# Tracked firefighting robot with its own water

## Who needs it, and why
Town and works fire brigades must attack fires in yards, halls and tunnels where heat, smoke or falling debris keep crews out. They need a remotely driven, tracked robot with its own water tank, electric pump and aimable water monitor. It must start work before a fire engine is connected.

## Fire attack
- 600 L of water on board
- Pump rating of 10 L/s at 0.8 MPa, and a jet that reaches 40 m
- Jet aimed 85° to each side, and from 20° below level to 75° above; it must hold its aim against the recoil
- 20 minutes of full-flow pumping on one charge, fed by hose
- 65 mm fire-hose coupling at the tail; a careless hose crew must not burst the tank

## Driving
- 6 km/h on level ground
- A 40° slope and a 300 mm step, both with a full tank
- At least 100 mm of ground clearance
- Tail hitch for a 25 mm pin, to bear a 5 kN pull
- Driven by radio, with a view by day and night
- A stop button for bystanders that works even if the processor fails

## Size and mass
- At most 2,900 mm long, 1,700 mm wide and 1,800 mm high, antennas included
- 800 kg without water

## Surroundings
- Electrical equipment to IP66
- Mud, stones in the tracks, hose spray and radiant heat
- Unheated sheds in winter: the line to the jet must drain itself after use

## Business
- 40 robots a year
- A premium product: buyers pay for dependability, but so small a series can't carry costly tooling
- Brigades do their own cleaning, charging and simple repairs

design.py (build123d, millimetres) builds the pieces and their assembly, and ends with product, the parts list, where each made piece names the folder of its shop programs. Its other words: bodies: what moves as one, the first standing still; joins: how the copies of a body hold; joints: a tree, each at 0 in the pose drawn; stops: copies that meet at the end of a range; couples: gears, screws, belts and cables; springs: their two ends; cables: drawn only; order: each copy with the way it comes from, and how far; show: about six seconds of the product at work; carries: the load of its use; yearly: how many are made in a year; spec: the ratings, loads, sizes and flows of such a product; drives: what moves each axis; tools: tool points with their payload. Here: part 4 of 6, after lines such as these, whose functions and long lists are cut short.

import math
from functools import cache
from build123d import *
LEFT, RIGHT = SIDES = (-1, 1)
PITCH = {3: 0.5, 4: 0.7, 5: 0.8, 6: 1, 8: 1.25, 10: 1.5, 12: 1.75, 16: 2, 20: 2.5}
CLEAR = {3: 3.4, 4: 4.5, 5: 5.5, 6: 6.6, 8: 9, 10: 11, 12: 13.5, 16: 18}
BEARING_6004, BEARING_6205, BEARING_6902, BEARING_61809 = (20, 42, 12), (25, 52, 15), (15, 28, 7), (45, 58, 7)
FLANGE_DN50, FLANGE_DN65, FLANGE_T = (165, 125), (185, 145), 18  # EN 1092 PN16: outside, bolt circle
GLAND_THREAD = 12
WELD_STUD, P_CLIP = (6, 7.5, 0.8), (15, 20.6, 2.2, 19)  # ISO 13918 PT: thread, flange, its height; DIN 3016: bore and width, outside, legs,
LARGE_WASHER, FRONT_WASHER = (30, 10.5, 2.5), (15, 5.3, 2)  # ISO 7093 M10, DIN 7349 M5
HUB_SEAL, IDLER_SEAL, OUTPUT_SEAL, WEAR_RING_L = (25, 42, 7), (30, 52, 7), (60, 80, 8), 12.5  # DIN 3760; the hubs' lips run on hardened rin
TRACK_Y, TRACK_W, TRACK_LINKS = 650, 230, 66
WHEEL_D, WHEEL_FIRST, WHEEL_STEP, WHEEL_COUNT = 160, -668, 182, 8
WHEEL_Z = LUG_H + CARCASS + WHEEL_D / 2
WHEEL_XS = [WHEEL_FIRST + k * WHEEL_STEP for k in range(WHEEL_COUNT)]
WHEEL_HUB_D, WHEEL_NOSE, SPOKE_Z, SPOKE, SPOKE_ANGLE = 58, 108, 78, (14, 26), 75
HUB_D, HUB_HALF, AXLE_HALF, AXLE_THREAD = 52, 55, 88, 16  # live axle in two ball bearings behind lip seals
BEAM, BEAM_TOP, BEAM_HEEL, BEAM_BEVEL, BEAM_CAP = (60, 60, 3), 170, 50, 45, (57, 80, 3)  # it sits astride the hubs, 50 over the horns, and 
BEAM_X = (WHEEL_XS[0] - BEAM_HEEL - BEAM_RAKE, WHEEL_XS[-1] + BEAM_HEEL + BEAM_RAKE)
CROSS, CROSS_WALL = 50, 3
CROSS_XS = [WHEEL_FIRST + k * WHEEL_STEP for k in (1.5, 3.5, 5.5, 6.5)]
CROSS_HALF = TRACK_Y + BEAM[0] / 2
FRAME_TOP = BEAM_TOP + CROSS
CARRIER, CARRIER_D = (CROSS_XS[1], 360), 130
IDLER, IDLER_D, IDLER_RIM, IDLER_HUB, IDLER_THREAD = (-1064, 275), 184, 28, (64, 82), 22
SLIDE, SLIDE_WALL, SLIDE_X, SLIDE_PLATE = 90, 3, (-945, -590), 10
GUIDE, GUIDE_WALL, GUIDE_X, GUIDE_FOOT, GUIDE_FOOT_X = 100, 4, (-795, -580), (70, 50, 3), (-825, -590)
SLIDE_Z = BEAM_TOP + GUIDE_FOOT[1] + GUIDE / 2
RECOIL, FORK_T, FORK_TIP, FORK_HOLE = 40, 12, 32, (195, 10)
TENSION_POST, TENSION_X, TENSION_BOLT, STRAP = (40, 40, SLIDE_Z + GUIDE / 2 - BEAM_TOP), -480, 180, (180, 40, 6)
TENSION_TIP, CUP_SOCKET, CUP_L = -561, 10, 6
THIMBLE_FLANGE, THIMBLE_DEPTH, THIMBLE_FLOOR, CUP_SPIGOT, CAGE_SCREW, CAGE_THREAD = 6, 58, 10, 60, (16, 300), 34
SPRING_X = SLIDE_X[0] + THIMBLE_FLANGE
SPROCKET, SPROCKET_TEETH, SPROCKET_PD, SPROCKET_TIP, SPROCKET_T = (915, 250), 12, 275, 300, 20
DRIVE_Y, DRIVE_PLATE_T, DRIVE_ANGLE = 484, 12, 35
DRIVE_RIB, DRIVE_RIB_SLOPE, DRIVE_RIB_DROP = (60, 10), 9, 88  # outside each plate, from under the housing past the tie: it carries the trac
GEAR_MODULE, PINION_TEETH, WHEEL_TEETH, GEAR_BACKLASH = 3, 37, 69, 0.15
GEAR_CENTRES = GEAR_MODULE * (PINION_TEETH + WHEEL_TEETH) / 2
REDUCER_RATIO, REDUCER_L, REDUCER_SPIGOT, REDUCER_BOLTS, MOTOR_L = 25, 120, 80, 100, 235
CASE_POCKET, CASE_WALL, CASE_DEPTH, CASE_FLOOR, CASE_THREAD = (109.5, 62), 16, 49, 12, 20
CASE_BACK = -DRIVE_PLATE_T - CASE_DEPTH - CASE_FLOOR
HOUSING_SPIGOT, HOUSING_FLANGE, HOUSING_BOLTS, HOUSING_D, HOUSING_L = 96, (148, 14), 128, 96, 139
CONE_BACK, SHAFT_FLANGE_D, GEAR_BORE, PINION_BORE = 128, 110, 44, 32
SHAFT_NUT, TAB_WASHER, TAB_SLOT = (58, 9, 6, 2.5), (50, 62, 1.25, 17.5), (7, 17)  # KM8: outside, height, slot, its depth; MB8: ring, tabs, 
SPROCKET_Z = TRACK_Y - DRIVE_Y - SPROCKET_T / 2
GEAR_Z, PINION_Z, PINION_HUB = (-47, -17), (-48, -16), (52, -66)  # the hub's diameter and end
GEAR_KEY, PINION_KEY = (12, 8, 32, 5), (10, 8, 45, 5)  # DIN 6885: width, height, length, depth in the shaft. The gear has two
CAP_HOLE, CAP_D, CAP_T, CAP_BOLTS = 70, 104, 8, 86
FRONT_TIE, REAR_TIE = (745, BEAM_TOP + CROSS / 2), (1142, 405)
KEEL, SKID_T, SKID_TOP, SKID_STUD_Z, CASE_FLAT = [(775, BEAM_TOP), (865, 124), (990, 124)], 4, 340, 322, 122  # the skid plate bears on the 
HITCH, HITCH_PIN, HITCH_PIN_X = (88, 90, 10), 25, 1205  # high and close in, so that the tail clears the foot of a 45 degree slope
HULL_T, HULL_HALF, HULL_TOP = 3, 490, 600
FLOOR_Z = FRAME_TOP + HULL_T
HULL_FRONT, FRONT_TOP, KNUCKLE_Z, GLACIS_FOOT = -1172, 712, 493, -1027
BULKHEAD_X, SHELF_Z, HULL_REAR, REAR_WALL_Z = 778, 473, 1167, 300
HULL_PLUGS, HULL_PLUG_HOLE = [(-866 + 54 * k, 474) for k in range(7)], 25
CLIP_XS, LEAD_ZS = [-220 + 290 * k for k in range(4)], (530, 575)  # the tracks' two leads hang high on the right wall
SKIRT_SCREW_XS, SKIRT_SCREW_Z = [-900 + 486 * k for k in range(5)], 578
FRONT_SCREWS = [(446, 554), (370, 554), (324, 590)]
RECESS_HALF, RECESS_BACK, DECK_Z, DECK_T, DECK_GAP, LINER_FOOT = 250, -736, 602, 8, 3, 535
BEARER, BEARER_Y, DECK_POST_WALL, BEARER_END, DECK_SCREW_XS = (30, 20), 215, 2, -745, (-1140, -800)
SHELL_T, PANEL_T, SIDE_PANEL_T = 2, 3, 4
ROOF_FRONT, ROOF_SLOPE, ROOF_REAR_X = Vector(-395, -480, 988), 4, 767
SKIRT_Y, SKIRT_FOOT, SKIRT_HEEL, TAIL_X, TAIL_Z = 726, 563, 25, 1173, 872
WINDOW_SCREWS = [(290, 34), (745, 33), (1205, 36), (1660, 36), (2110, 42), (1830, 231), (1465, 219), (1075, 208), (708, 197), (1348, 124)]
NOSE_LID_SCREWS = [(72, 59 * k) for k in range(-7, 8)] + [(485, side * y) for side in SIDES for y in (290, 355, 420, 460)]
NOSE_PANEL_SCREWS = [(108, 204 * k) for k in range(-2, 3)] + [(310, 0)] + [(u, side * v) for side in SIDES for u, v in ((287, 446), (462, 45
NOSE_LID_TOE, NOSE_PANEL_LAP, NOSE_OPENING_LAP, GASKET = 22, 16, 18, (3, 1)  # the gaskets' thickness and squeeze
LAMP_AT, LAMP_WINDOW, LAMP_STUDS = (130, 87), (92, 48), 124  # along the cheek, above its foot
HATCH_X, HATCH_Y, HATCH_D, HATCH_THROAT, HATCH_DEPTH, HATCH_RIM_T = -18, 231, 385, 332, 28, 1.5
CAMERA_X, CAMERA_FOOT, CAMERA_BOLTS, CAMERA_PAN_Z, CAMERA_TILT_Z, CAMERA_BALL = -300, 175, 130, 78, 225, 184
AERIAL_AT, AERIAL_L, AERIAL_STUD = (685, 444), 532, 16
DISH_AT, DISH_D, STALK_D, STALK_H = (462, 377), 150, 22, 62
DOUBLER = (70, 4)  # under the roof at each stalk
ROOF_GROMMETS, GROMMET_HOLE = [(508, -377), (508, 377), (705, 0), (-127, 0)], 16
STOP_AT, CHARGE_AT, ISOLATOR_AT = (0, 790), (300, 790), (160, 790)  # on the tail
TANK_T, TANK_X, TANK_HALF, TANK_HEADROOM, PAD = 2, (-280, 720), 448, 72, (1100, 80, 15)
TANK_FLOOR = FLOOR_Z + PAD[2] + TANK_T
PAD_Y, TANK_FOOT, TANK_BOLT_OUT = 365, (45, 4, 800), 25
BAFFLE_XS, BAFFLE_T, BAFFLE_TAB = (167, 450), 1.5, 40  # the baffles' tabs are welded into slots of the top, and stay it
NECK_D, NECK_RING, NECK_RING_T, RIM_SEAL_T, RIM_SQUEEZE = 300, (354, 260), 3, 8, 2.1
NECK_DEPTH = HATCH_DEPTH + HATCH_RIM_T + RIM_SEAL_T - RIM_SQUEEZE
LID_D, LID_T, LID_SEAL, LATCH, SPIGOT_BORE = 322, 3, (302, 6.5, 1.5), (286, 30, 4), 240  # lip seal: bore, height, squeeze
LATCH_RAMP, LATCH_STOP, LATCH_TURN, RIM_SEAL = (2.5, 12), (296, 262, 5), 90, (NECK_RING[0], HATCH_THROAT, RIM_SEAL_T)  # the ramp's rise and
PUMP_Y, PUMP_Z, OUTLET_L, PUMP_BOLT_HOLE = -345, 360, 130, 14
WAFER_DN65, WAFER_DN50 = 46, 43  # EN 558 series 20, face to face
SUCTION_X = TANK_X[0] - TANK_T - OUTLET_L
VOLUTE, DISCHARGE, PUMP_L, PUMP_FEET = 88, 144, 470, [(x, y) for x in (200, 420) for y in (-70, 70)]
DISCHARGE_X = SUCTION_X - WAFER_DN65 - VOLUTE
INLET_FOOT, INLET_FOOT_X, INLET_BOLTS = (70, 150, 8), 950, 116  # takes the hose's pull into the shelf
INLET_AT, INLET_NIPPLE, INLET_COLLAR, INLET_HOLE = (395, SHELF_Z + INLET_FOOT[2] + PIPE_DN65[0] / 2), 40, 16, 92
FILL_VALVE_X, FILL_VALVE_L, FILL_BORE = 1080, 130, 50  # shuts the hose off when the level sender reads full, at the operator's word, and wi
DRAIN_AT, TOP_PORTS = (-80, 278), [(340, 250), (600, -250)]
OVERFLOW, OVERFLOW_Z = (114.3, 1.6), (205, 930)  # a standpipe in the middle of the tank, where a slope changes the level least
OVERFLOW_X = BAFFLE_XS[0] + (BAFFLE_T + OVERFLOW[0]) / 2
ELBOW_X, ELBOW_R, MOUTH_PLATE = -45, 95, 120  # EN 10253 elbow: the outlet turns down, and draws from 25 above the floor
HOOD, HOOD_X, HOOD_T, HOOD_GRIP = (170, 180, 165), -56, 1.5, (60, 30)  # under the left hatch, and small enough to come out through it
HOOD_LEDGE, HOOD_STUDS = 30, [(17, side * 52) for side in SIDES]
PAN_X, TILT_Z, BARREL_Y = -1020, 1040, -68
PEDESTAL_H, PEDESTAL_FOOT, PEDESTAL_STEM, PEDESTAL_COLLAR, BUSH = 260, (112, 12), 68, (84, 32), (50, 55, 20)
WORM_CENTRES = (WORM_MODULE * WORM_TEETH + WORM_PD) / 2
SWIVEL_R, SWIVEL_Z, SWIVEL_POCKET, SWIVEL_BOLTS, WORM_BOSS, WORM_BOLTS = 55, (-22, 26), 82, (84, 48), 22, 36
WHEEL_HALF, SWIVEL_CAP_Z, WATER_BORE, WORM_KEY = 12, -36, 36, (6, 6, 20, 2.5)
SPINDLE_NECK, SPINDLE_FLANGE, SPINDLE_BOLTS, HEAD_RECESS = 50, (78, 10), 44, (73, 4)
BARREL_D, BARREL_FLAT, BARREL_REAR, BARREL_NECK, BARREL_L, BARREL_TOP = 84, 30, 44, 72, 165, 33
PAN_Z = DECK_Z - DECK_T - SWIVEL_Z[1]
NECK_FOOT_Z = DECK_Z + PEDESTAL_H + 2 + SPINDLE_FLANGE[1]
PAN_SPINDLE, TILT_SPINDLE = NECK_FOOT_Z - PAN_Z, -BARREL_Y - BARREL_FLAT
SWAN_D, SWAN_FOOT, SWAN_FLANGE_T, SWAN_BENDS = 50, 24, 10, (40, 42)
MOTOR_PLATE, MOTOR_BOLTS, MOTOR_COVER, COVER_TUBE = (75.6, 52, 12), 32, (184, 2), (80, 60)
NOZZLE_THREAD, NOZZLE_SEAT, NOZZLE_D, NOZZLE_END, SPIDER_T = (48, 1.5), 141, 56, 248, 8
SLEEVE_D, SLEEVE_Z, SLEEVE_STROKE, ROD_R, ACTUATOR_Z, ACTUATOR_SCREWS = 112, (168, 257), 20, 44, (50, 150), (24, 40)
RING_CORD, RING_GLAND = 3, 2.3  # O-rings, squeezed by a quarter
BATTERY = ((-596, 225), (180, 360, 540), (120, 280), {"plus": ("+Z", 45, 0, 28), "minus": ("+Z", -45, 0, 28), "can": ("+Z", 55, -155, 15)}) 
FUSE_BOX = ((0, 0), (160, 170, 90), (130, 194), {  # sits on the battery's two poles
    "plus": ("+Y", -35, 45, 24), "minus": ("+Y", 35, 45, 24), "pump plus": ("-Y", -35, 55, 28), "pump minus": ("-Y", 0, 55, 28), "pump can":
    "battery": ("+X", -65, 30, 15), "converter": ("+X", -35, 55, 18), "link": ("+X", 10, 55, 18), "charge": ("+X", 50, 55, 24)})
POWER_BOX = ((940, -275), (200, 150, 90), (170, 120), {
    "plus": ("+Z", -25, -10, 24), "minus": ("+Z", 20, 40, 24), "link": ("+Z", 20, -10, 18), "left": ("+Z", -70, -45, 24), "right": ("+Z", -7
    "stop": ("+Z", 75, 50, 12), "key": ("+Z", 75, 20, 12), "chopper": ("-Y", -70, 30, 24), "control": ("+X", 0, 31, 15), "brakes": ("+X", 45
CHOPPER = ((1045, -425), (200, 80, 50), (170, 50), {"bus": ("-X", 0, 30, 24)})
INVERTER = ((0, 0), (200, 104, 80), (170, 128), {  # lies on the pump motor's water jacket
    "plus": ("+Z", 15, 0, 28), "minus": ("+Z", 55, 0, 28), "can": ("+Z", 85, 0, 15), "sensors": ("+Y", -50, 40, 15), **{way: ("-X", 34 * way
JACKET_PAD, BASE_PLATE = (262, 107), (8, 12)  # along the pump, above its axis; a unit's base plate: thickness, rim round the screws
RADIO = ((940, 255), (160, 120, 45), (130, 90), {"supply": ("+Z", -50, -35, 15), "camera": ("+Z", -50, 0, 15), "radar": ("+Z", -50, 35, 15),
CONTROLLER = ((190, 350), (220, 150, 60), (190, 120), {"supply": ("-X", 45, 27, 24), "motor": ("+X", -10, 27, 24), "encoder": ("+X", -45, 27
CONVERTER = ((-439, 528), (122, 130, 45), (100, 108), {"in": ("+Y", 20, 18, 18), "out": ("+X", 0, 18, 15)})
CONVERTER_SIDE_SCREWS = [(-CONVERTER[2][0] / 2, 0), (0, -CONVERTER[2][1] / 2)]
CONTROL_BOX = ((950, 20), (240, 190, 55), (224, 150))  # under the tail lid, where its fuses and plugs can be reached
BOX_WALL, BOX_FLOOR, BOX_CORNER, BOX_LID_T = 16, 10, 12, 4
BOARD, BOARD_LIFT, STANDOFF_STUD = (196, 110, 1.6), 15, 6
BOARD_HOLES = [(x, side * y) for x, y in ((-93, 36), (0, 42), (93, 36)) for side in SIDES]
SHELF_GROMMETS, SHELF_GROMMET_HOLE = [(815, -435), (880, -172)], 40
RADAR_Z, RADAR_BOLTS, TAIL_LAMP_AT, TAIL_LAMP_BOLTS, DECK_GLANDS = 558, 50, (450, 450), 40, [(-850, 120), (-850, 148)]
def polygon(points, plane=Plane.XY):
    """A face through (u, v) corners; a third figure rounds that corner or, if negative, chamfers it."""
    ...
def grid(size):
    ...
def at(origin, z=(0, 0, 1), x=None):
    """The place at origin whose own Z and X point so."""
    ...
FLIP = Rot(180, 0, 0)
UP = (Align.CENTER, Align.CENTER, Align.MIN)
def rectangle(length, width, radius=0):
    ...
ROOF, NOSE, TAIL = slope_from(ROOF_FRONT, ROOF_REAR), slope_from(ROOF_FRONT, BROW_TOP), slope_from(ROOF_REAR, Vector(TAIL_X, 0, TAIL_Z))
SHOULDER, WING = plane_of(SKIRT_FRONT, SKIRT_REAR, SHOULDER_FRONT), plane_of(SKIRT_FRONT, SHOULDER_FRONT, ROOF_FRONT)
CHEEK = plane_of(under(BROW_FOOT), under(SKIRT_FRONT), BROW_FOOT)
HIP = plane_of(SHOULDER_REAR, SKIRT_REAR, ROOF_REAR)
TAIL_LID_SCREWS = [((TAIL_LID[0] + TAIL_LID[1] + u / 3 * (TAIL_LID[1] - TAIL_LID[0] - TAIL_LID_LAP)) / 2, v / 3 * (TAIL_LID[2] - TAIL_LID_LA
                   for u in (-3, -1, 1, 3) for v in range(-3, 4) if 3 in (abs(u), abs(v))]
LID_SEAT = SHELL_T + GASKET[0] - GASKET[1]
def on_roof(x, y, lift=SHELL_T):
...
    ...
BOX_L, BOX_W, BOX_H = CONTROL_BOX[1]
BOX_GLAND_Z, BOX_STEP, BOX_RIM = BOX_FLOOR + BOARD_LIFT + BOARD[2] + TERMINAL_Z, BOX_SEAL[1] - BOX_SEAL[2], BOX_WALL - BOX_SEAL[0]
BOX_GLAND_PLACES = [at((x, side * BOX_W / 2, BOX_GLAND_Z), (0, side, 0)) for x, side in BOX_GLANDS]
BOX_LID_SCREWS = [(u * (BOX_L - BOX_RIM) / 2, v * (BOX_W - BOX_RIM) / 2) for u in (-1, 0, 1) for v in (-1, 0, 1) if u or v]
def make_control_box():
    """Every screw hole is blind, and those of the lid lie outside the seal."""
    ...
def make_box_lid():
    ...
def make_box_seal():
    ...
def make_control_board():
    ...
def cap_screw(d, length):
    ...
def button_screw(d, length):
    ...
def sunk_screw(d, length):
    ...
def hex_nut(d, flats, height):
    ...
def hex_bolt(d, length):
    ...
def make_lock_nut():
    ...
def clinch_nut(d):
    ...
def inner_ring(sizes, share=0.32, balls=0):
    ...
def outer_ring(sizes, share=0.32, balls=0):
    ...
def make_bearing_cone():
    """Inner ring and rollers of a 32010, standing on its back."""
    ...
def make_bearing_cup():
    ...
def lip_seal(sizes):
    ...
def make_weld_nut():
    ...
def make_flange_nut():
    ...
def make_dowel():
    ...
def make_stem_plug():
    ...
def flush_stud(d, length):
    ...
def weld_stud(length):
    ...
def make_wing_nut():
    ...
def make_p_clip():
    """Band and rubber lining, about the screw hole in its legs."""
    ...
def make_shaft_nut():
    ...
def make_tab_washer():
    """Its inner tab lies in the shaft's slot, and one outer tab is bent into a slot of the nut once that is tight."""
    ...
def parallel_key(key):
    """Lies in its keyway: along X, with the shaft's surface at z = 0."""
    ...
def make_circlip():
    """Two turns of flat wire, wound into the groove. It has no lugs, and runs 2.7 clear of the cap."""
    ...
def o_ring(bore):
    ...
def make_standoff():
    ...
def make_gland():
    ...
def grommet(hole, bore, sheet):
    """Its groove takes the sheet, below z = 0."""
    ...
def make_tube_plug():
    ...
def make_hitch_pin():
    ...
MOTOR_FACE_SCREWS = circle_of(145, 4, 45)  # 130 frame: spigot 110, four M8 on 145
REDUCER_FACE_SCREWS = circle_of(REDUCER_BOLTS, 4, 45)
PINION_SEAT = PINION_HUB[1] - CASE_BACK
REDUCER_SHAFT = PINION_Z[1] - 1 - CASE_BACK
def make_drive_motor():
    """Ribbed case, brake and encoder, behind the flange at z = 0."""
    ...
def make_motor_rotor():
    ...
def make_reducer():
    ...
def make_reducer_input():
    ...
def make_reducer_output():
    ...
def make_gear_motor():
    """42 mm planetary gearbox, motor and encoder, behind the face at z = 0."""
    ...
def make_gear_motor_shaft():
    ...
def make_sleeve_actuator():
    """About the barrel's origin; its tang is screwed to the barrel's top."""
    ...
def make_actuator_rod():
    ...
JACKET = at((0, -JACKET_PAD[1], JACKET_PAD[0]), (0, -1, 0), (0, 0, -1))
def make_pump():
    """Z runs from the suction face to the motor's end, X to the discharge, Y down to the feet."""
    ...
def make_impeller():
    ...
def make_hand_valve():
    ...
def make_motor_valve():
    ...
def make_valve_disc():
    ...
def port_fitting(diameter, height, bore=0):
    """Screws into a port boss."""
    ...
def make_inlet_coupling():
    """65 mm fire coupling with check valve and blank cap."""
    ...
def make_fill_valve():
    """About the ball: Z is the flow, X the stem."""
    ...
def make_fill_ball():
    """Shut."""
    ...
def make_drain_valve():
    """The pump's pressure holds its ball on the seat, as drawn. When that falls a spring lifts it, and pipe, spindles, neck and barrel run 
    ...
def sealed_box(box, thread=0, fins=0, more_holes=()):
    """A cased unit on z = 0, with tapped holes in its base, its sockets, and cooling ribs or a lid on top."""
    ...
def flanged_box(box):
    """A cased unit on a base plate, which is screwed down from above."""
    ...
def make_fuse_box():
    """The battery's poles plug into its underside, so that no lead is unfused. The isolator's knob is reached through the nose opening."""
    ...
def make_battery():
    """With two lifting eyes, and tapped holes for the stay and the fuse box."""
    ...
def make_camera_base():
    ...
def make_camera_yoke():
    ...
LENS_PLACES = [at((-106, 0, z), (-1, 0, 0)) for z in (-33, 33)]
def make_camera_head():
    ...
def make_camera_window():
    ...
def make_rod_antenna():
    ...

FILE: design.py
def make_dish_antenna():
    top = STALK_STUD[2] + 2
    return turned([(STALK_STUD[0] / 2, 0), (15, 0), (20, 18, 20), (DISH_D / 2, 32, 2), (DISH_D / 2, 39, 5), (40, 54, 90), (0, 54), (0, top), (STALK_STUD[0] / 2, top)])


def make_work_lamp():
    """Behind the cheek, with its lens in the opening."""
    with BuildPart() as lamp:
        extrude(polygon(rectangle(LAMP_STUDS + 16, 58, 8)), amount=-4)
        extrude(polygon(rectangle(100, 58, 12)), amount=-42)
        extrude(polygon(rectangle(LAMP_WINDOW[0] - 2, LAMP_WINDOW[1] - 2, 13)), amount=1)
        with GridLocations(LAMP_STUDS, 0, 2, 1):
            Hole(CLEAR[4] / 2)
    return lamp.part


def make_tail_lamp():
    with BuildPart() as lamp:
        extrude(polygon(rectangle(64, 40, 8)), amount=18)
        fillet(lamp.edges().group_by(Axis.Z)[-1], 4)
        with GridLocations(TAIL_LAMP_BOLTS, 0, 2, 1):
            Hole(5 / 2, 10)
    return lamp.part


def make_radar():
    """Obstacle radar, with the driving camera under it. X runs across the vehicle, Y up."""
    with BuildPart() as radar:
        extrude(polygon([(-52, 0), (52, 0), (52, 36, 20), (-52, 36, 20)], Plane.XZ.offset(-44)), amount=86)
        extrude(polygon([(u, v - 76, r) for u, v, r in rectangle(70, 62, 6)], Plane.XY.offset(4)), amount=38)
        with Locations((0, -44, 8)):
            Box(50, 8, 22, align=UP)
        with GridLocations(RADAR_BOLTS, 0, 2, 1):
            Hole(6 / 2, 14)
    return radar.part


def panel_unit(thread, head, height, body):
    """Held in a hole of the tail by a ring nut."""
    return turned([(0, -body), (thread / 2 - 1, -body), (thread / 2 - 1, -14), (thread / 2, -14), (thread / 2, 0), (thread / 2 + 4, 0), (thread / 2 + 4, 8), (thread / 2, 8), (thread / 2, height - 10), (head / 2, height - 10), (head / 2, height, 4), (0, height)])


# ======== Where each piece stands

STATIONS = [at((x, side * TRACK_Y, WHEEL_Z), (0, side, 0)) for side in SIDES for x in WHEEL_XS] + [at((CARRIER[0], side * TRACK_Y, CARRIER[1]), (0, side, 0)) for side in SIDES]
AXLE_ENDS = [station * Rot(0, 0, SPOKE_ANGLE) * end for station in STATIONS for end in (Location(), FLIP)]
ROAD_ENDS = 4 * WHEEL_COUNT
IDLERS = [at((IDLER[0], side * TRACK_Y, IDLER[1]), (0, side, 0)) for side in SIDES]
IDLER_ENDS = [idler * end for idler in IDLERS for end in (Location(), FLIP)]
DRIVES = [at((SPROCKET[0], side * DRIVE_Y, SPROCKET[1]), (0, side, 0), (math.cos(math.radians(DRIVE_ANGLE)), 0, math.sin(math.radians(DRIVE_ANGLE)))) for side in SIDES]
SHAFT_TURN = SPROCKET_PHASE - 360 / SPROCKET_TEETH - DRIVE_ANGLE
SHAFTS = [drive * Rot(0, 0, -side * SHAFT_TURN) for side, drive in zip(SIDES, DRIVES)]
PINIONS = [drive * Pos(GEAR_CENTRES, 0) * Rot(0, 0, side * SHAFT_TURN * WHEEL_TEETH / PINION_TEETH) for side, drive in zip(SIDES, DRIVES)]
DRIVE_RIBS = [Pos(SPROCKET[0], side * DRIVE_Y, SPROCKET[1] - DRIVE_RIB_DROP) * Rot(0, DRIVE_RIB_SLOPE, 0) * turn for side, turn in zip(SIDES, (FLIP, Location()))]
REDUCERS = [drive * Pos(GEAR_CENTRES, 0, CASE_BACK) for drive in DRIVES]
DRIVE_MOTORS = [reducer * Pos(0, 0, -REDUCER_L) for reducer in REDUCERS]
HATCHES = [on_roof(HATCH_X, side * HATCH_Y, 0) for side in SIDES]
LIDS = [hatch * Pos(0, 0, LID_GAP - NECK_DEPTH) for hatch in HATCHES]
LATCHES = [hatch * Pos(0, 0, -NECK_DEPTH - NECK_RING_T - LATCH[2]) * Rot(0, 0, 90) for hatch in HATCHES]
PORTS = [at((DRAIN_AT[0], -TANK_HALF - TANK_T, DRAIN_AT[1]), (0, -1, 0))] + [Location(TANK_TOP) * Pos(x - ROOF_FRONT.X, y, TANK_T) for x, y in TOP_PORTS]
SUCTION = at((SUCTION_X, PUMP_Y, PUMP_Z), (1, 0, 0))
PUMP = at((SUCTION_X - WAFER_DN65, PUMP_Y, PUMP_Z), (-1, 0, 0), (0, 1, 0))
VALVE = at((DISCHARGE_X, PUMP_Y + DISCHARGE + WAFER_DN50 / 2, PUMP_Z), (0, 1, 0), (0, 0, 1))
STRAINER = Pos(HOOD_X, PUMP_Y, TANK_FLOOR)
TRAILER_INLET = at((NIPPLE_X, *INLET_AT), (1, 0, 0))
FILL_VALVE = at((FILL_VALVE_X, *INLET_AT), (1, 0, 0), (0, 0, 1))
DECK = Pos(PAN_X, 0, DECK_Z)
SWIVELS = [Pos(PAN_X, 0, PAN_Z), at((PAN_X, 0, TILT_Z), (0, -1, 0))]
SPINDLE_TOPS = [swivel * Pos(0, 0, top) for swivel, top in zip(SWIVELS, (PAN_SPINDLE, TILT_SPINDLE))]
WORMS = [swivel * at((0, -WORM_CENTRES, 0), (1, 0, 0)) for swivel in SWIVELS]
MOTOR_PLATES = [worm * Pos(0, 0, SWIVEL_R) for worm in WORMS]
GEAR_MOTORS = [plate * Pos(0, 0, MOTOR_PLATE[2]) * Rot(0, 180, 0) for plate in MOTOR_PLATES]
JET = at((PAN_X, BARREL_Y, TILT_Z), (-1, 0, 0), (0, 0, 1))
CAMERA = on_roof(CAMERA_X, 0)
CAMERA_HEAD = CAMERA * Pos(0, 0, CAMERA_TILT_Z)
AERIALS = [on_roof(AERIAL_AT[0], side * AERIAL_AT[1]) for side in SIDES]
STALKS = [on_roof(DISH_AT[0], side * DISH_AT[1]) for side in SIDES]
LAMPS = [on_facet(CHEEK, side, *LAMP_AT) for side in SIDES]
BOX = Pos(*CONTROL_BOX[0], SHELF_Z)
BATTERY_AT, POWER_BOX_AT, CHOPPER_AT, RADIO_AT = Pos(*BATTERY[0], FLOOR_Z), Pos(*POWER_BOX[0], SHELF_Z), Pos(*CHOPPER[0], SHELF_Z), Pos(*RADIO[0], SHELF_Z)
FUSE_BOX_AT, INVERTER_AT = BATTERY_AT * Pos(0, 0, BATTERY[1][2]), PUMP * JACKET
CLIP_STUDS = [at((x, HULL_INSIDE, z - P_CLIP[3]), (0, -1, 0)) for z in LEAD_ZS for x in CLIP_XS]
CONTROLLERS = [at((BULKHEAD_X + HULL_T, side * CONTROLLER[0][0], CONTROLLER[0][1]), (1, 0, 0)) for side in SIDES]
CONVERTER_AT = at((CONVERTER[0][0], -HULL_INSIDE, CONVERTER[0][1]), (0, 1, 0))
RADAR = at((HULL_FRONT - HULL_T, 0, RADAR_Z), (-1, 0, 0), (0, -1, 0))
TAIL_LAMPS = [at((HULL_REAR + HULL_T, side * TAIL_LAMP_AT[0], TAIL_LAMP_AT[1]), (1, 0, 0)) for side in SIDES]
BOX_PORTS, COVER_PORTS, DECK_PORTS = [BOX * place for place in BOX_GLAND_PLACES], [MOTOR_PLATES[1] * at(p, (-1, 0, 0)) for p in COVER_GLANDS], [Pos(*p, DECK_Z) for p in DECK_GLANDS]
SIDE_PLATES = [at((0, y, 0), (0, -1, 0)) for y in (-HULL_INSIDE, HULL_HALF)]
SKIRT_PLACES = [(side, at((x, side * SKIRT_Y, SKIRT_SCREW_Z), (0, side, 0))) for side in SIDES for x in SKIRT_SCREW_XS]
FRONT_PLACES = [at((HULL_FRONT, side * y, z), (-1, 0, 0)) for side in SIDES for y, z in FRONT_SCREWS]
LID_PLACES = [(Location(NOSE) * Pos(p), SHELL_T) for p in NOSE_LID_SCREWS] + [(Location(TAIL) * Pos(p), PANEL_T) for p in TAIL_LID_SCREWS]
REAR_PLACES, STUD_PLACES = ([at((HULL_REAR, *p), (1, 0, 0)) for p in points] for points in (REAR_BOLTS, SKID_STUDS))
FOOT_PLACES = [Pos(*p, SHELF_Z + INLET_FOOT[2]) for p in INLET_FOOT_BOLTS]
SPRINGS = [at((SPRING_X, side * TRACK_Y, SLIDE_Z), (1, 0, 0)) for side in SIDES]


def lengthwise(span, side, z):
    """The place of a tube that lies along the track, between two values of x."""
    return at((sum(span) / 2, side * TRACK_Y, z), (1, 0, 0))


def from_below(points, z):
    return [Pos(*p, z) * FLIP for p in points]


def at_each(places, piece):
    return [place * piece for place in places]


def pattern(places, points, z, turn=Location()):
    return [place * Pos(*p, z) * turn for place in places for p in points]


def lifted(places, z, turn=Location()):
    return pattern(places, [(0, 0)], z, turn)


if __name__ == "__main__":
    assembly = Compound(children=[
        # Frame
        *at_each([lengthwise(BEAM_X, side, BEAM_Z) for side in SIDES], make_track_beam()),  # Track beam
        *at_each([lengthwise(BEAM_X, side, BEAM_Z) * end for side in SIDES for end in BEAM_ENDS], make_beam_cap()),  # Beam cap
        *at_each([at((0, side * TRACK_Y, BEAM_FOOT), (0, -1, 0)) for side in SIDES], make_skid_rail()),  # Skid rail
        *at_each([at((x, 0, BEAM_TOP + CROSS / 2), (0, 1, 0)) for x in CROSS_XS], make_cross_member()),  # Cross member
        *at_each([at((x, side * CROSS_HALF, BEAM_TOP + CROSS / 2), (0, side, 0)) for side in SIDES for x in CROSS_XS], make_tube_plug()),  # Tube plug
        at((FRONT_TIE[0], 0, FRONT_TIE[1]), (0, 1, 0)) * make_tie(),  # Tie-1
        at((REAR_TIE[0], 0, REAR_TIE[1]), (0, 1, 0), (0, 0, 1)) * make_hitch_tie(),  # Hitch tie-1
        *at_each([at((sum(FRONT_RAIL_X) / 2, side * RAIL_Y, FRONT_TIE[1]), (1, 0, 0)) for side in SIDES], make_front_rail()),  # Front rail
        *at_each([at((sum(REAR_RAIL_X) / 2, side * RAIL_Y, FRONT_TIE[1]), (1, 0, 0)) for side in SIDES], make_rear_rail()),  # Rear rail
        *at_each(from_below(SKID_BOLTS, BEAM_TOP) + REAR_PLACES, make_tie_boss()),  # Tie boss
        *at_each([Pos(*p, BEAM_TOP) for p in FRAME_BOLTS + TANK_BOLTS[2:]], make_crush_tube()),  # Crush tube
        *at_each([Pos(HITCH_PIN_X, 0, z) for z in (REAR_TIE[1] - CROSS / 2 - HITCH[2], REAR_TIE[1] + CROSS / 2)], make_hitch_plate()),  # Hitch plate
        Pos(HITCH_PIN_X, 0, REAR_TIE[1] + HITCH_GRIP / 2) * make_hitch_pin(),  # Hitch pin-1
        *at_each([Pos(CARRIER[0], side * TRACK_Y, FRAME_TOP + POST_L / 2) for side in SIDES], make_carrier_post()),  # Carrier post
        *at_each([at((CARRIER[0] + way * CROSS / 2, side * TRACK_Y, BEAM_TOP), (0, -way, 0), (way, 0, 0)) for side in SIDES for way in SIDES], make_gusset()),  # Gusset
        *at_each([lengthwise(GUIDE_FOOT_X, side, BEAM_TOP + GUIDE_FOOT[1] / 2) for side in SIDES], make_guide_foot()),  # Guide foot
        *at_each([lengthwise(GUIDE_X, side, SLIDE_Z) for side in SIDES], make_guide()),  # Guide
        *at_each([Pos(TENSION_X, side * TRACK_Y, BEAM_TOP) for side in SIDES], make_tension_post()),  # Tension post
        *at_each([Pos(TENSION_X + TENSION_POST[0] / 2, side * TRACK_Y, BEAM_TOP + TENSION_POST[2]) for side in SIDES], make_post_strap()),  # Post strap
        DRIVES[0] * make_left_drive_plate(),  # Left drive plate-1
        DRIVES[1] * make_right_drive_plate(),  # Right drive plate-1
        *at_each(DRIVE_RIBS, make_drive_rib()),  # Drive rib
        # Running gear
        *at_each([Pos(0, side * TRACK_Y) for side in SIDES], make_track()),  # Track
        *at_each(STATIONS, make_hub_tube()),  # Hub tube
        *at_each(STATIONS, make_axle()),  # Axle
        *at_each(lifted(AXLE_ENDS, HUB_SEAT), inner_ring(BEARING_6004)),  # Axle bearing inner
        *at_each(lifted(AXLE_ENDS, HUB_SEAT), outer_ring(BEARING_6004)),  # Axle bearing outer
        *at_each(lifted(AXLE_ENDS, WHEEL_BACK - WEAR_RING_L), ring(HUB_SEAL[0], BEARING_6004[0], WEAR_RING_L)),  # Axle wear ring
        *at_each(lifted(AXLE_ENDS, HUB_HALF - HUB_SEAL[2]), lip_seal(HUB_SEAL)),  # Hub seal
        *at_each(AXLE_ENDS[:ROAD_ENDS], make_road_wheel()),  # Road wheel
        *at_each(AXLE_ENDS[ROAD_ENDS:], make_carrier_roller()),  # Carrier roller
        *at_each(lifted(AXLE_ENDS, WHEEL_NOSE), sunk_screw(8, 35)),  # Wheel screw
        *at_each(IDLERS, make_idler()),  # Idler
        *at_each(IDLERS, make_idler_axle()),  # Idler axle
        *at_each(lifted(IDLER_ENDS, IDLER_SEAT), inner_ring(BEARING_6205)),  # Idler bearing inner
        *at_each(lifted(IDLER_ENDS, IDLER_SEAT), outer_ring(BEARING_6205)),  # Idler bearing outer
        *at_each(lifted(IDLER_ENDS, SLIDE / 2 - WEAR_RING_L), ring(IDLER_SEAL[0], BEARING_6205[0], WEAR_RING_L)),  # Idler wear ring
        *at_each(lifted(IDLER_ENDS, IDLER_HUB[1] / 2 - IDLER_SEAL[2]), lip_seal(IDLER_SEAL)),  # Idler seal
        *at_each(lifted(IDLER_ENDS, SLIDE / 2), make_fork_arm()),  # Fork arm
        *at_each(lifted(IDLER_ENDS, SLIDE / 2 + FORK_T), cap_screw(12, 30)),  # Idler screw

        *at_each([lengthwise(SLIDE_X, side, SLIDE_Z) for side in SIDES], make_slide()),  # Slide
        *at_each([at((SLIDE_X[0], side * TRACK_Y, SLIDE_Z), (-1, 0, 0)) for side in SIDES], make_slide_plate()),  # Slide plate
        *at_each(SPRINGS, make_recoil_spring()),  # Recoil spring
        *at_each(lifted(SPRINGS, -THIMBLE_FLANGE), make_spring_thimble()),  # Spring thimble
        *at_each(lifted(SPRINGS, THIMBLE_DEPTH - THIMBLE_FLANGE, FLIP), cap_screw(*CAGE_SCREW)),  # Cage screw
        *at_each([at((TENSION_TIP + CUP_SOCKET, side * TRACK_Y, SLIDE_Z), (-1, 0, 0)) for side in SIDES], make_spring_cup()),  # Spring cup
        *at_each([at((TENSION_TIP + TENSION_BOLT, side * TRACK_Y, SLIDE_Z), (1, 0, 0)) for side in SIDES], hex_bolt(20, TENSION_BOLT)),  # Tension bolt
        *at_each([at((TENSION_X + TENSION_POST[0] / 2, side * TRACK_Y, SLIDE_Z), (1, 0, 0)) for side in SIDES], hex_nut(20, 30, 18)),  # Tension nut
        # Final drives
        *at_each(DRIVES, make_output_housing()),  # Output housing
        *at_each(pattern(DRIVES, HOUSING_SCREWS, HOUSING_FLANGE[1]), cap_screw(10, 25)),  # Housing screw
        *at_each([drive * seat for drive in DRIVES for seat in (Pos(0, 0, -DRIVE_PLATE_T), Pos(0, 0, CONE_BACK) * FLIP)], make_bearing_cup()),  # Shaft bearing cup
        *at_each([drive * seat for drive in DRIVES for seat in (Pos(0, 0, -DRIVE_PLATE_T), Pos(0, 0, CONE_BACK) * FLIP)], make_bearing_cone()),  # Shaft bearing cone
        *at_each(lifted(DRIVES, CONE_FRONT - DRIVE_PLATE_T), make_cone_spacer()),  # Cone spacer
        *at_each(lifted(DRIVES, HOUSING_L - 9), lip_seal(OUTPUT_SEAL)),  # Shaft seal
        *at_each(SHAFTS, make_sprocket_shaft()),  # Sprocket shaft
        *at_each(lifted(SHAFTS, SPROCKET_Z), make_sprocket()),  # Sprocket
        *at_each(pattern(SHAFTS, SPROCKET_SCREWS, SPROCKET_Z + SPROCKET_T), cap_screw(12, 35)),  # Sprocket screw
        *at_each([shaft * place for shaft in SHAFTS for place in GEAR_KEY_PLACES], parallel_key(GEAR_KEY)),  # Shaft key
        *at_each(SHAFTS, make_spur_gear()),  # Spur gear
        *at_each(lifted(SHAFTS, GEAR_Z[0], FLIP), make_tab_washer()),  # Tab washer
        *at_each(lifted(SHAFTS, GEAR_Z[0] - TAB_WASHER[2], FLIP), make_shaft_nut()),  # Shaft nut
        *at_each(lifted(DRIVES, -DRIVE_PLATE_T), make_gear_case()),  # Gear case
        *at_each(pattern(DRIVES, CASE_SCREWS, 0), sunk_screw(8, 30)),  # Case screw
        *at_each(PINIONS, make_pinion()),  # Pinion
        *at_each([pinion * at((PINION_BORE / 2, 0, CASE_BACK + (PINION_SEAT + REDUCER_SHAFT) / 2), (1, 0, 0), (0, 0, 1)) for pinion in PINIONS], parallel_key(PINION_KEY)),  # Pinion key
        *at_each(lifted(PINIONS, PINION_Z[1]), make_pinion_washer()),  # Pinion washer
        *at_each(lifted(PINIONS, PINION_Z[1] + 8), sunk_screw(10, 25)),  # Pinion screw
        *at_each(pattern(DRIVES, [(GEAR_CENTRES, 0)], 0), make_pinion_cap()),  # Pinion cap
        *at_each(pattern(DRIVES, CAP_SCREWS, CAP_T), cap_screw(5, 16)),  # Pinion cap screw
        *at_each(REDUCERS, make_reducer()),  # Reducer
        *at_each(REDUCERS, make_reducer_input()),  # Reducer input
        *at_each(lifted(PINIONS, CASE_BACK), make_reducer_output()),  # Reducer output
        *at_each(pattern(REDUCERS, REDUCER_FACE_SCREWS, CASE_FLOOR), cap_screw(10, 30)),  # Reducer screw
        *at_each(DRIVE_MOTORS, make_drive_motor()),  # Drive motor
        *at_each(DRIVE_MOTORS, make_motor_rotor()),  # Drive motor rotor
        *at_each(pattern(DRIVE_MOTORS, MOTOR_FACE_SCREWS, -12, FLIP), cap_screw(8, 30)),  # Drive motor screw
        # Hull
        Location() * make_belly(),  # Belly-1
        *at_each(SIDE_PLATES, make_bow_side()),  # Bow side
        *at_each(SIDE_PLATES, make_bay_side()),  # Bay side
        *at_each(SIDE_PLATES, make_hull_side()),  # Hull side
        Location() * make_shelf(),  # Shelf-1
        at((HULL_REAR, 0, 0), (1, 0, 0)) * make_rear_plate(),  # Rear plate-1
        Location() * make_battery_stay(),  # Battery stay-1
        *at_each([at((x, side * HULL_HALF, z), (0, side, 0)) for side in SIDES for x, z in HULL_PLUGS], grommet(HULL_PLUG_HOLE, 0, HULL_T)),  # Hull plug
        Location(GLACIS) * make_glacis_panel(),  # Glacis panel-1
        *at_each([Pos(place.position) * Rot(0, 0, 90 + 90 * side) for side, place in SKIRT_PLACES], make_outrigger()),  # Outrigger
        *at_each(lifted([place for _, place in SKIRT_PLACES], -HULL_T, FLIP), make_flange_nut()),  # Outrigger nut
        *at_each([Pos(HULL_FRONT, side * BEARER_Y, BEARER_TOP) for side in SIDES], make_deck_bearer()),  # Deck bearer
        *at_each([Pos(BEARER_END - BEARER[1] / 2, side * BEARER_Y, FLOOR_Z + DECK_POST_H / 2) for side in SIDES], make_deck_post()),  # Deck post
        *at_each([Pos(*p, FLOOR_Z) for p in FRAME_BOLTS] + from_below(INLET_FOOT_BOLTS, SHELF_Z - HULL_T), make_weld_nut()),  # Weld nut
        *at_each(from_below(FRAME_BOLTS + TANK_BOLTS[2:], BEAM_TOP) + lifted(REAR_PLACES, HULL_T) + FOOT_PLACES, ring(*LARGE_WASHER)),  # Large washer
        *at_each(from_below(FRAME_BOLTS, BEAM_TOP - LARGE_WASHER[2]), hex_bolt(10, 65)),  # Frame bolt
        *at_each(lifted(REAR_PLACES, HULL_T + LARGE_WASHER[2]), hex_bolt(10, 25)),  # Rear bolt
        *at_each(from_below(TANK_BOLTS[2:], BEAM_TOP - LARGE_WASHER[2]) + from_below(TANK_BOLTS[:2], FRAME_TOP), make_lock_nut()),  # Lock nut
        Location() * make_skid_plate(),  # Skid plate-1
        *at_each(from_below(SKID_BOLTS, BEAM_TOP - SKID_T), button_screw(10, 20)),  # Skid screw
        *at_each(STUD_PLACES, flush_stud(6, 16)),  # Skid stud
        *at_each(lifted(STUD_PLACES, HULL_T + SKID_T), make_flange_nut()),  # Skid nut
        # Shell
        Location() * make_roof(),  # Roof-1
        Location() * make_nose(),  # Nose-1
        Location() * make_left_side(),  # Left side-1
        Location() * make_right_side(),  # Right side-1
        Location() * make_left_cheek(),  # Left cheek-1
        Location() * make_right_cheek(),  # Right cheek-1
        *at_each([flat_on_facet(WING, side, SHELL_T) for side in SIDES], make_wing()),  # Wing
        *at_each([flat_on_facet(HIP, side, SHELL_T) for side in SIDES], make_hip()),  # Hip
        at((TAIL_X, 0, 0), (1, 0, 0)) * make_tail_wall(),  # Tail wall-1
        Location() * make_recess_liner(),  # Recess liner-1
        *at_each(lifted(HATCHES, -HATCH_DEPTH), make_hatch_rim()),  # Hatch rim
        *at_each([flat_on_facet(SHOULDER, side, SIDE_PANEL_T, -SIDE_PANEL_T) for side in SIDES], make_side_panel()),  # Side panel
        *at_each([on_facet(SHOULDER, side, *p, SHELL_T) for side in SIDES for p in WINDOW_SCREWS], button_screw(4, 6)),  # Panel screw
        Location(NOSE) * Pos(0, 0, LID_SEAT) * make_nose_lid(),  # Nose lid-1
        Location(NOSE) * Pos(0, 0, LID_SEAT - SIDE_PANEL_T) * make_nose_panel(),  # Nose panel-1
        *at_each(pattern([Location(NOSE)], NOSE_PANEL_SCREWS, LID_SEAT + SHELL_T), button_screw(4, 6)),  # Nose panel screw
        Location(NOSE) * Pos(0, 0, LID_SEAT - GASKET[0]) * make_nose_gasket(),  # Nose gasket-1
        Location(TAIL) * Pos(0, 0, LID_SEAT) * make_tail_lid(),  # Tail lid-1
        Location(TAIL) * Pos(0, 0, LID_SEAT - GASKET[0]) * make_tail_gasket(),  # Tail gasket-1
        *at_each([place * FLIP for place, _ in LID_PLACES], clinch_nut(4)),  # Lid nut
        *at_each([place * Pos(0, 0, LID_SEAT + lid) for place, lid in LID_PLACES], button_screw(4, 10)),  # Lid screw
        *at_each(lifted([place for _, place in SKIRT_PLACES], SHELL_T), button_screw(6, 16)),  # Skirt screw
        *at_each(lifted(FRONT_PLACES, -SHELL_T, FLIP), clinch_nut(5)),  # Liner nut
        *at_each(lifted(FRONT_PLACES, HULL_T), ring(*FRONT_WASHER)),  # Front washer
        *at_each(lifted(FRONT_PLACES, HULL_T + FRONT_WASHER[2]), button_screw(5, 10)),  # Front screw
        # Tank
        *at_each([Pos(sum(TANK_X) / 2, side * PAD_Y, FLOOR_Z) for side in SIDES], make_tank_pad()),  # Tank pad
        *at_each([Pos(*p, FLOOR_Z) for p in TANK_BOLTS], make_pad_sleeve()),  # Pad sleeve
        Location() * make_tank_body(),  # Tank body-1
        at((TANK_X[0] - TANK_T, 0, 0), (1, 0, 0)) * make_tank_front(),  # Tank front-1
        at((TANK_X[1], 0, 0), (1, 0, 0)) * make_tank_back(),  # Tank back-1
        Location(TANK_TOP) * make_tank_top(),  # Tank top-1
        at((BAFFLE_XS[0], 0, 0), (1, 0, 0)) * make_cross_baffle(),  # Cross baffle-1
        at((BAFFLE_XS[1], 0, 0), (1, 0, 0)) * make_rear_baffle(),  # Rear baffle-1
        at((0, 0, 0), (0, -1, 0)) * make_long_baffle(),  # Long baffle-1
        at((0, 0, 0), (0, -1, 0)) * make_short_baffle(),  # Short baffle-1
        Pos(OVERFLOW_X, 0, OVERFLOW_Z[0]) * make_overflow_pipe(),  # Overflow pipe-1
        STRAINER * make_hood_wall(),  # Hood wall-1
        STRAINER * make_strainer_hood(),  # Strainer hood-1
        *at_each(pattern([STRAINER], HOOD_STUDS, HOOD[2]), weld_stud(16)),  # Hood stud
        *at_each(pattern([STRAINER], HOOD_STUDS, HOOD[2] + HOOD_T), make_wing_nut()),  # Wing nut
        *at_each([at((x + way * TANK_T, 0, TANK_FLOOR - TANK_T), (0, -way, 0), (way, 0, 0)) for way, x in zip(SIDES, TANK_X)], make_tank_foot()),  # Tank foot
        *at_each([Pos(*p, TANK_FLOOR - TANK_T + TANK_FOOT[1]) for p in TANK_BOLTS[:2]], hex_bolt(10, 40)),  # Tank bolt
        *at_each([Pos(*p, TANK_FLOOR - TANK_T + TANK_FOOT[1]) for p in TANK_BOLTS[2:]], hex_bolt(10, 90)),  # Long tank bolt
        *at_each(lifted(HATCHES, TANK_T - TANK_HEADROOM), make_filler_neck()),  # Filler neck
        *at_each(lifted(HATCHES, -NECK_DEPTH - NECK_RING_T), make_neck_ring()),  # Neck ring
        *at_each(lifted(HATCHES, -NECK_DEPTH - NECK_RING_T - LATCH_STOP[2]), make_latch_stop()),  # Latch stop
        *at_each(lifted(HATCHES, -NECK_DEPTH), make_rim_seal()),  # Rim seal
        *at_each(LIDS, make_hatch_lid()),  # Hatch lid
        *at_each(lifted(LIDS, -LID_SEAL[1]), make_lid_seal()),  # Lid seal
        *at_each([lid * Rot(0, 0, 225) * Pos(125, 0, LID_T) for lid in LIDS], make_lid_grip()),  # Lid grip
        *at_each(lifted(LATCHES, LATCH[2]), make_lid_spigot()),  # Lid spigot
        *at_each(LATCHES, make_latch_bar()),  # Latch bar
        *at_each(PORTS, make_port_boss()),  # Port boss
        PORTS[0] * Pos(0, 0, 16) * port_fitting(36, 4),  # Drain plug-1
        PORTS[1] * Pos(0, 0, 16) * port_fitting(50, 30),  # Level sender-1
        PORTS[2] * Pos(0, 0, 16) * port_fitting(44, 30),  # Vent valve-1
        at((TANK_X[1], *INLET_AT), (1, 0, 0)) * make_inlet_pipe(),  # Inlet pipe-1
        Pos(INLET_FOOT_X, INLET_AT[0], SHELF_Z) * make_inlet_foot(),  # Inlet foot-1
        *at_each(lifted(FOOT_PLACES, LARGE_WASHER[2]), hex_bolt(10, 25)),  # Inlet bolt
        TRAILER_INLET * make_inlet_nipple(),  # Inlet nipple-1
        FILL_VALVE * make_fill_valve(),  # Fill valve-1
        FILL_VALVE * make_fill_ball(),  # Fill ball-1
        FILL_VALVE * Pos(0, 0, FILL_VALVE_L / 2) * make_inlet_coupling(),  # Inlet coupling-1
        # Pump and pipes
        SUCTION * Pos(0, 0, SOCKET) * make_outlet_pipe(),  # Outlet pipe-1
        Pos(ELBOW_X, PUMP_Y, PUMP_Z) * make_outlet_elbow(),  # Outlet elbow-1
        Pos(ELBOW_X + ELBOW_R, PUMP_Y, PUMP_Z - ELBOW_R) * FLIP * make_mouth_plate(),  # Mouth plate-1
        SUCTION * make_suction_flange(),  # Suction flange-1
        at((SUCTION_X - WAFER_DN65 / 2, PUMP_Y, PUMP_Z), (-1, 0, 0), (0, 0, 1)) * make_hand_valve(),  # Hand valve-1
        PUMP * make_pump(),  # Pump-1
        PUMP * make_impeller(),  # Impeller-1
        *at_each(from_below(PUMP_BOLTS, FRAME_TOP), ring(*LARGE_WASHER)),  # Pump washer
        *at_each(from_below(PUMP_BOLTS, FRAME_TOP - LARGE_WASHER[2]), hex_bolt(10, 20)),  # Pump bolt
        VALVE * make_motor_valve(),  # Discharge valve-1
        VALVE * make_valve_disc(),  # Valve disc-1
        VALVE * Pos(0, 0, WAFER_DN50 / 2) * make_discharge_flange(),  # Discharge flange-1
        *at_each(pattern([SUCTION], FLANGES["suction"][1], FLANGE_T) + pattern([VALVE], FLANGES["discharge"][1], WAFER_DN50 / 2 + FLANGE_T), hex_bolt(16, 80)),  # Flange bolt
        Location() * make_delivery_pipe(),  # Delivery pipe-1
        LINE_DRAIN * make_drain_boss(),  # Drain boss-1
        LINE_DRAIN * make_drain_valve(),  # Drain valve-1
        SWIVELS[0] * Pos(0, 0, SWIVEL_CAP_Z) * FLIP * make_swivel_flange(),  # Swivel flange-1
        # Monitor
        DECK * make_deck(),  # Deck-1
        *at_each(pattern([DECK], DECK_SCREWS, 0), sunk_screw(8, 25)),  # Deck screw
        DECK * make_pedestal(),  # Pedestal-1
        DECK * Pos(0, 0, BUSH_Z) * ring(BUSH[1], BUSH[0], BUSH[2]),  # Pedestal bush-1
        *at_each(pattern([DECK], grid(SWIVEL_BOLTS), PEDESTAL_FOOT[1]), cap_screw(6, 30)),  # Pedestal screw
        *at_each(pattern([DECK], COLLAR_SCREWS, PEDESTAL_H), button_screw(4, 8)),  # Collar screw
        DECK * STEM_PORT * make_stem_plug(),  # Stem plug-1
        *at_each(lifted([top * SPINDLE_PIN for top in SPINDLE_TOPS] + pattern([DECK], PAN_STOPS, PEDESTAL_H) + pattern(SWIVELS[1:], TILT_STOPS, SWIVEL_Z[1]), -PIN_SEAT), make_dowel()),  # Stop pin
        *at_each(SWIVELS, make_swivel_housing()),  # Swivel housing
        *at_each(SWIVELS, make_swivel_cap()),  # Swivel cap
        *at_each([swivel * Pos(*p, SWIVEL_CAP_Z - flange) * FLIP for swivel, flange in zip(SWIVELS, (SWIVEL_FLANGE_T, SWAN_FLANGE_T)) for p in grid(SWIVEL_BOLTS)], cap_screw(6, 35)),  # Swivel screw
        SWIVELS[0] * make_pan_spindle(),  # Pan spindle-1
        SWIVELS[1] * make_tilt_spindle(),  # Tilt spindle-1
        *at_each(pattern(SPINDLE_TOPS, SPINDLE_SCREWS, -SPINDLE_FLANGE[1], FLIP), cap_screw(5, 16)),  # Spindle screw
        *at_each([swivel * Pos(0, 0, z) for swivel in SWIVELS for z in (WHEEL_HALF, -RACE_Z)], inner_ring(BEARING_61809, 0.42, 2)),  # Swivel bearing inner
        *at_each([swivel * Pos(0, 0, z) for swivel in SWIVELS for z in (WHEEL_HALF, -RACE_Z)], outer_ring(BEARING_61809, 0.42, 2)),  # Swivel bearing outer
        *at_each(SWIVELS, make_worm_wheel()),  # Worm wheel
        *at_each([swivel * at((SPINDLE_D / 2, 0, 0), (1, 0, 0), (0, 0, 1)) for swivel in SWIVELS], parallel_key(WORM_KEY)),  # Spindle key
        *at_each(lifted(SWIVELS, -RACE_Z - CIRCLIP[2]), make_circlip()),  # Circlip
        *at_each(lifted(SWIVELS, sum(SEAL_GROOVE[:2]) / 2), o_ring(SPINDLE_D)),  # Spindle seal
        *at_each(lifted(SWIVELS, SWIVEL_CAP_Z + RING_GLAND / 2), o_ring(INLET_RING)),  # Inlet ring
        *at_each(lifted(SPINDLE_TOPS, -RING_GLAND / 2), o_ring(OUTLET_RING)),  # Outlet ring
        *at_each(WORMS, make_worm()),  # Worm
        *at_each([worm * Pos(0, 0, z) for worm in WORMS for z in (-SWIVEL_R, WORM_SHOULDER)], inner_ring(BEARING_6902)),  # Worm bearing inner
        *at_each([worm * Pos(0, 0, z) for worm in WORMS for z in (-SWIVEL_R, WORM_SHOULDER)], outer_ring(BEARING_6902)),  # Worm bearing outer
        *at_each([worm * at((-7, 0, WORM_SET_SCREW), (-1, 0, 0)) for worm in WORMS], turned([(0, -4), (2, -4, -0.45), (2, 0), (0, 0)])),  # Set screw
        *at_each(lifted(WORMS, -SWIVEL_R, FLIP), make_worm_cap()),  # Worm cap
        *at_each(pattern(WORMS, grid((WORM_BOLTS, WORM_BOLTS)), -SWIVEL_R - WORM_CAP_T, FLIP), cap_screw(4, 12)),  # Worm cap screw
        *at_each(MOTOR_PLATES, make_motor_plate()),  # Motor plate
        *at_each(pattern(MOTOR_PLATES, grid((WORM_BOLTS, WORM_BOLTS)), MOTOR_PLATE[2]), cap_screw(4, 20)),  # Motor plate screw

        *at_each(GEAR_MOTORS, make_gear_motor()),  # Gear motor
        *at_each(GEAR_MOTORS, make_gear_motor_shaft()),  # Gear motor shaft
        *at_each(pattern(MOTOR_PLATES, MOTOR_SCREWS, MOTOR_SINK[1], FLIP), cap_screw(4, 12)),  # Gear motor screw
        MOTOR_PLATES[1] * make_motor_cover(),  # Motor cover-1
        MOTOR_PLATES[1] * Pos(0, 0, COVER_GAP + MOTOR_COVER[0]) * make_cover_cap(),  # Cover cap-1
        *at_each([MOTOR_PLATES[1] * at((side * -COVER_GLANDS[0][0], 0, COVER_SCREW_Z), (side, 0, 0)) for side in SIDES], button_screw(4, 10)),  # Cover screw
        Pos(PAN_X, 0, NECK_FOOT_Z) * make_swan_neck(),  # Swan neck-1
        JET * make_barrel(),  # Barrel-1
        JET * Pos(0, 0, NOZZLE_SEAT) * make_spider(),  # Spider-1
        JET * Pos(0, 0, BARREL_L - RING_GLAND / 2) * o_ring(NOZZLE_THREAD[0]),  # Nozzle ring-1
        JET * make_nozzle_tube(),  # Nozzle tube-1
        JET * make_baffle(),  # Baffle-1
        JET * Pos(0, 0, NOZZLE_END - 18) * o_ring(NOZZLE_D - 5),  # Sleeve seal-1
        JET * make_nozzle_sleeve(),  # Nozzle sleeve-1
        JET * make_sleeve_actuator(),  # Sleeve actuator-1
        JET * Pos(ROD_R, 0) * make_actuator_rod(),  # Actuator rod-1
        *at_each([JET * at((BARREL_TOP + 5, 0, z), (1, 0, 0)) for z in ACTUATOR_SCREWS], cap_screw(4, 12)),  # Actuator screw
        JET * Pos(ROD_R, 0, SLEEVE_Z[0] + SLEEVE_WEB) * cap_screw(5, 50),  # Sleeve screw-1
        # On the shell
        CAMERA * make_camera_base(),  # Camera base-1
        CAMERA * make_camera_yoke(),  # Camera yoke-1
        CAMERA_HEAD * make_camera_head(),  # Camera head-1
        *at_each([CAMERA_HEAD * place for place in LENS_PLACES], make_camera_window()),  # Camera window
        *at_each(pattern([CAMERA], grid((CAMERA_BOLTS, CAMERA_BOLTS)), -SHELL_T, FLIP), button_screw(6, 12)),  # Camera screw
        *at_each(AERIALS, make_rod_antenna()),  # Rod antenna
        *at_each(lifted(AERIALS, -SHELL_T, FLIP), hex_nut(AERIAL_STUD, 22, 5)),  # Antenna nut
        *at_each(STALKS, make_antenna_stalk()),  # Antenna stalk
        *at_each(lifted(STALKS, -SHELL_T, FLIP), make_roof_doubler()),  # Roof doubler
        *at_each(lifted(STALKS, -SHELL_T - DOUBLER[1], FLIP), button_screw(8, 16)),  # Stalk screw
        *at_each(lifted(STALKS, STALK_H), make_dish_antenna()),  # Satellite antenna
        *at_each([on_roof(*p) for p in ROOF_GROMMETS[:2]], grommet(GROMMET_HOLE, 4, SHELL_T)),  # Roof grommet
        *at_each([on_roof(*p) for p in ROOF_GROMMETS[2:]], grommet(GROMMET_HOLE, 0, SHELL_T)),  # Roof plug
        *at_each(LAMPS, make_work_lamp()),  # Work lamp
        *at_each(pattern(LAMPS, [(way * LAMP_STUDS / 2, 0) for way in SIDES], SHELL_T, FLIP), flush_stud(4, 12)),  # Lamp stud
        *at_each(pattern(LAMPS, [(way * LAMP_STUDS / 2, 0) for way in SIDES], -4, FLIP), hex_nut(4, 7, 3.2)),  # Lamp nut
        on_tail(*STOP_AT) * panel_unit(22, 40, 39, 22),  # Stop button-1
        on_tail(*ISOLATOR_AT) * panel_unit(22, 28, 24, 22),  # Key switch-1
        on_tail(*CHARGE_AT) * panel_unit(36, 50, 26, 22),  # Charge socket-1
        *at_each(lifted([on_tail(*STOP_AT), on_tail(*ISOLATOR_AT)], -SHELL_T, FLIP), hex_nut(22, 28, 6)),  # Switch nut
        on_tail(*CHARGE_AT) * Pos(0, 0, -SHELL_T) * FLIP * hex_nut(36, 46, 6),  # Socket nut-1
        # Electrics in the hull
        BATTERY_AT * make_battery(),  # Battery-1
        *at_each(from_below(screws_of(BATTERY), FRAME_TOP) + lifted(STAY_PLACES, HULL_T), button_screw(8, 16)),  # Battery screw
        FUSE_BOX_AT * make_fuse_box(),  # Fuse box-1
        INVERTER_AT * flanged_box(INVERTER),  # Pump inverter-1
        *at_each(pattern([INVERTER_AT], grid(INVERTER[2]), BASE_PLATE[0]) + pattern([FUSE_BOX_AT], grid(FUSE_BOX[2]), BASE_PLATE[0]), cap_screw(6, 20)),  # Base screw
        *at_each(CLIP_STUDS, weld_stud(12)),  # Clip stud
        *at_each(lifted(CLIP_STUDS, WELD_STUD[2]), make_p_clip()),  # Lead clip
        *at_each(lifted(CLIP_STUDS, WELD_STUD[2] + P_CLIP[2]), make_flange_nut()),  # Clip nut
        POWER_BOX_AT * sealed_box(POWER_BOX, 6),  # Power box-1
        CHOPPER_AT * sealed_box(CHOPPER, 6, 5),  # Brake chopper-1
        *at_each(from_below(screws_of(POWER_BOX) + screws_of(CHOPPER), SHELF_Z - HULL_T), button_screw(6, 12)),  # Unit screw
        *at_each(CONTROLLERS, sealed_box(CONTROLLER, 6, 9)),  # Traction controller
        *at_each([at((BULKHEAD_X, side * y, z), (-1, 0, 0)) for side in SIDES for y, z in screws_of(CONTROLLER)], button_screw(6, 12)),  # Controller screw
        CONVERTER_AT * sealed_box(CONVERTER, 10, 7, [(u, -v) for u, v in CONVERTER_SIDE_SCREWS]),  # Converter-1
        *at_each([at((x, -HULL_HALF, z), (0, -1, 0)) for x, z in CONVERTER_SCREWS], button_screw(10, 20)),  # Converter screw
        RADIO_AT * sealed_box(RADIO, 5),  # Radio-1
        *at_each(from_below(screws_of(RADIO) + screws_of(CONTROL_BOX), SHELF_Z - HULL_T), button_screw(5, 10)),  # Floor screw
        BOX * make_control_box(),  # Control box-1
        *at_each(pattern([BOX], BOARD_HOLES, BOX_FLOOR), make_standoff()),  # Standoff
        BOX * Pos(0, 0, BOX_FLOOR + BOARD_LIFT) * make_control_board(),  # Control board-1
        *at_each(pattern([BOX], BOARD_HOLES, BOX_FLOOR + BOARD_LIFT + BOARD[2]), button_screw(3, 6)),  # Board screw
        BOX * Pos(0, 0, BOX_H - BOX_STEP) * make_box_seal(),  # Box seal-1
        BOX * Pos(0, 0, BOX_H) * make_box_lid(),  # Box lid-1
        *at_each(pattern([BOX], BOX_LID_SCREWS, BOX_H + BOX_LID_T), button_screw(4, 10)),  # Box lid screw
        *at_each(BOX_PORTS + COVER_PORTS + DECK_PORTS, make_gland()),  # Gland
        *at_each(lifted(COVER_PORTS, -MOTOR_COVER[1], FLIP), hex_nut(GLAND_THREAD, 15, 3)),  # Gland nut
        *at_each([Pos(*p, SHELF_Z) for p in SHELF_GROMMETS], grommet(SHELF_GROMMET_HOLE, 32, HULL_T)),  # Shelf grommet
        RADAR * make_radar(),  # Radar-1
        *at_each([at((HULL_FRONT, side * RADAR_BOLTS / 2, RADAR_Z), (1, 0, 0)) for side in SIDES], button_screw(6, 12)),  # Radar screw
        *at_each(TAIL_LAMPS, make_tail_lamp()),  # Tail lamp
        *at_each([at((HULL_REAR, *p), (-1, 0, 0)) for p in TAIL_LAMP_SCREWS], button_screw(5, 10)),  # Tail lamp screw
    ])


# ======== The product

def made(material, finish, *names, **more):
    return {name: {"folder": name.lower().replace(" ", "_"), "material": material, "finish": finish, **more} for name in names}


def standard(kind, *names):
    return {name: {"bought": kind} for name in names}


def unit(kind, material, finish, grams, threads=()):
    return {"bought": kind, "material": material, "finish": finish, "grams": grams, **({"threads": list(threads)} if threads else {})}


def thread(male, size, start, end):
    d, pitch = size if isinstance(size, tuple) else (size, PITCH[size])
    return {"male": male, "d": d, "pitch": pitch, "from": list(start), "to": list(end)}


def taps(size, points, start, end):
    return [thread(False, size, (*p, start), (*p, end)) for p in points]


def stud(size, start, end):
    return [thread(True, size, (0, 0, start), (0, 0, end))]


def box_taps(box, size):
    return taps(size, grid(box[2]), 0, 2 * size + 2)


STEEL, SHEET, STAINLESS, ALLOY, SOFT_ALLOY = "mild steel S235", "steel DC01", "stainless steel 304", "aluminium 6061-T6", "aluminium 5052-H32"
RED, DULL_RED, BLACK, CHASSIS, WHITE = "#e01010 paint", "#a8302c paint", "#161616 paint", "#2c2c2c paint", "white paint"
AXIS = [(0, 0)]
DRIVE_MOTOR = "brushless servo motor 48 V 2 kW, 3000 rpm, 6500 with field weakening, 6.4 N m, 19 N m peak, 130 frame, IP66 and IP67, with 24 V spring brake 20 N m, Hall sensors, encoder and thermistor"
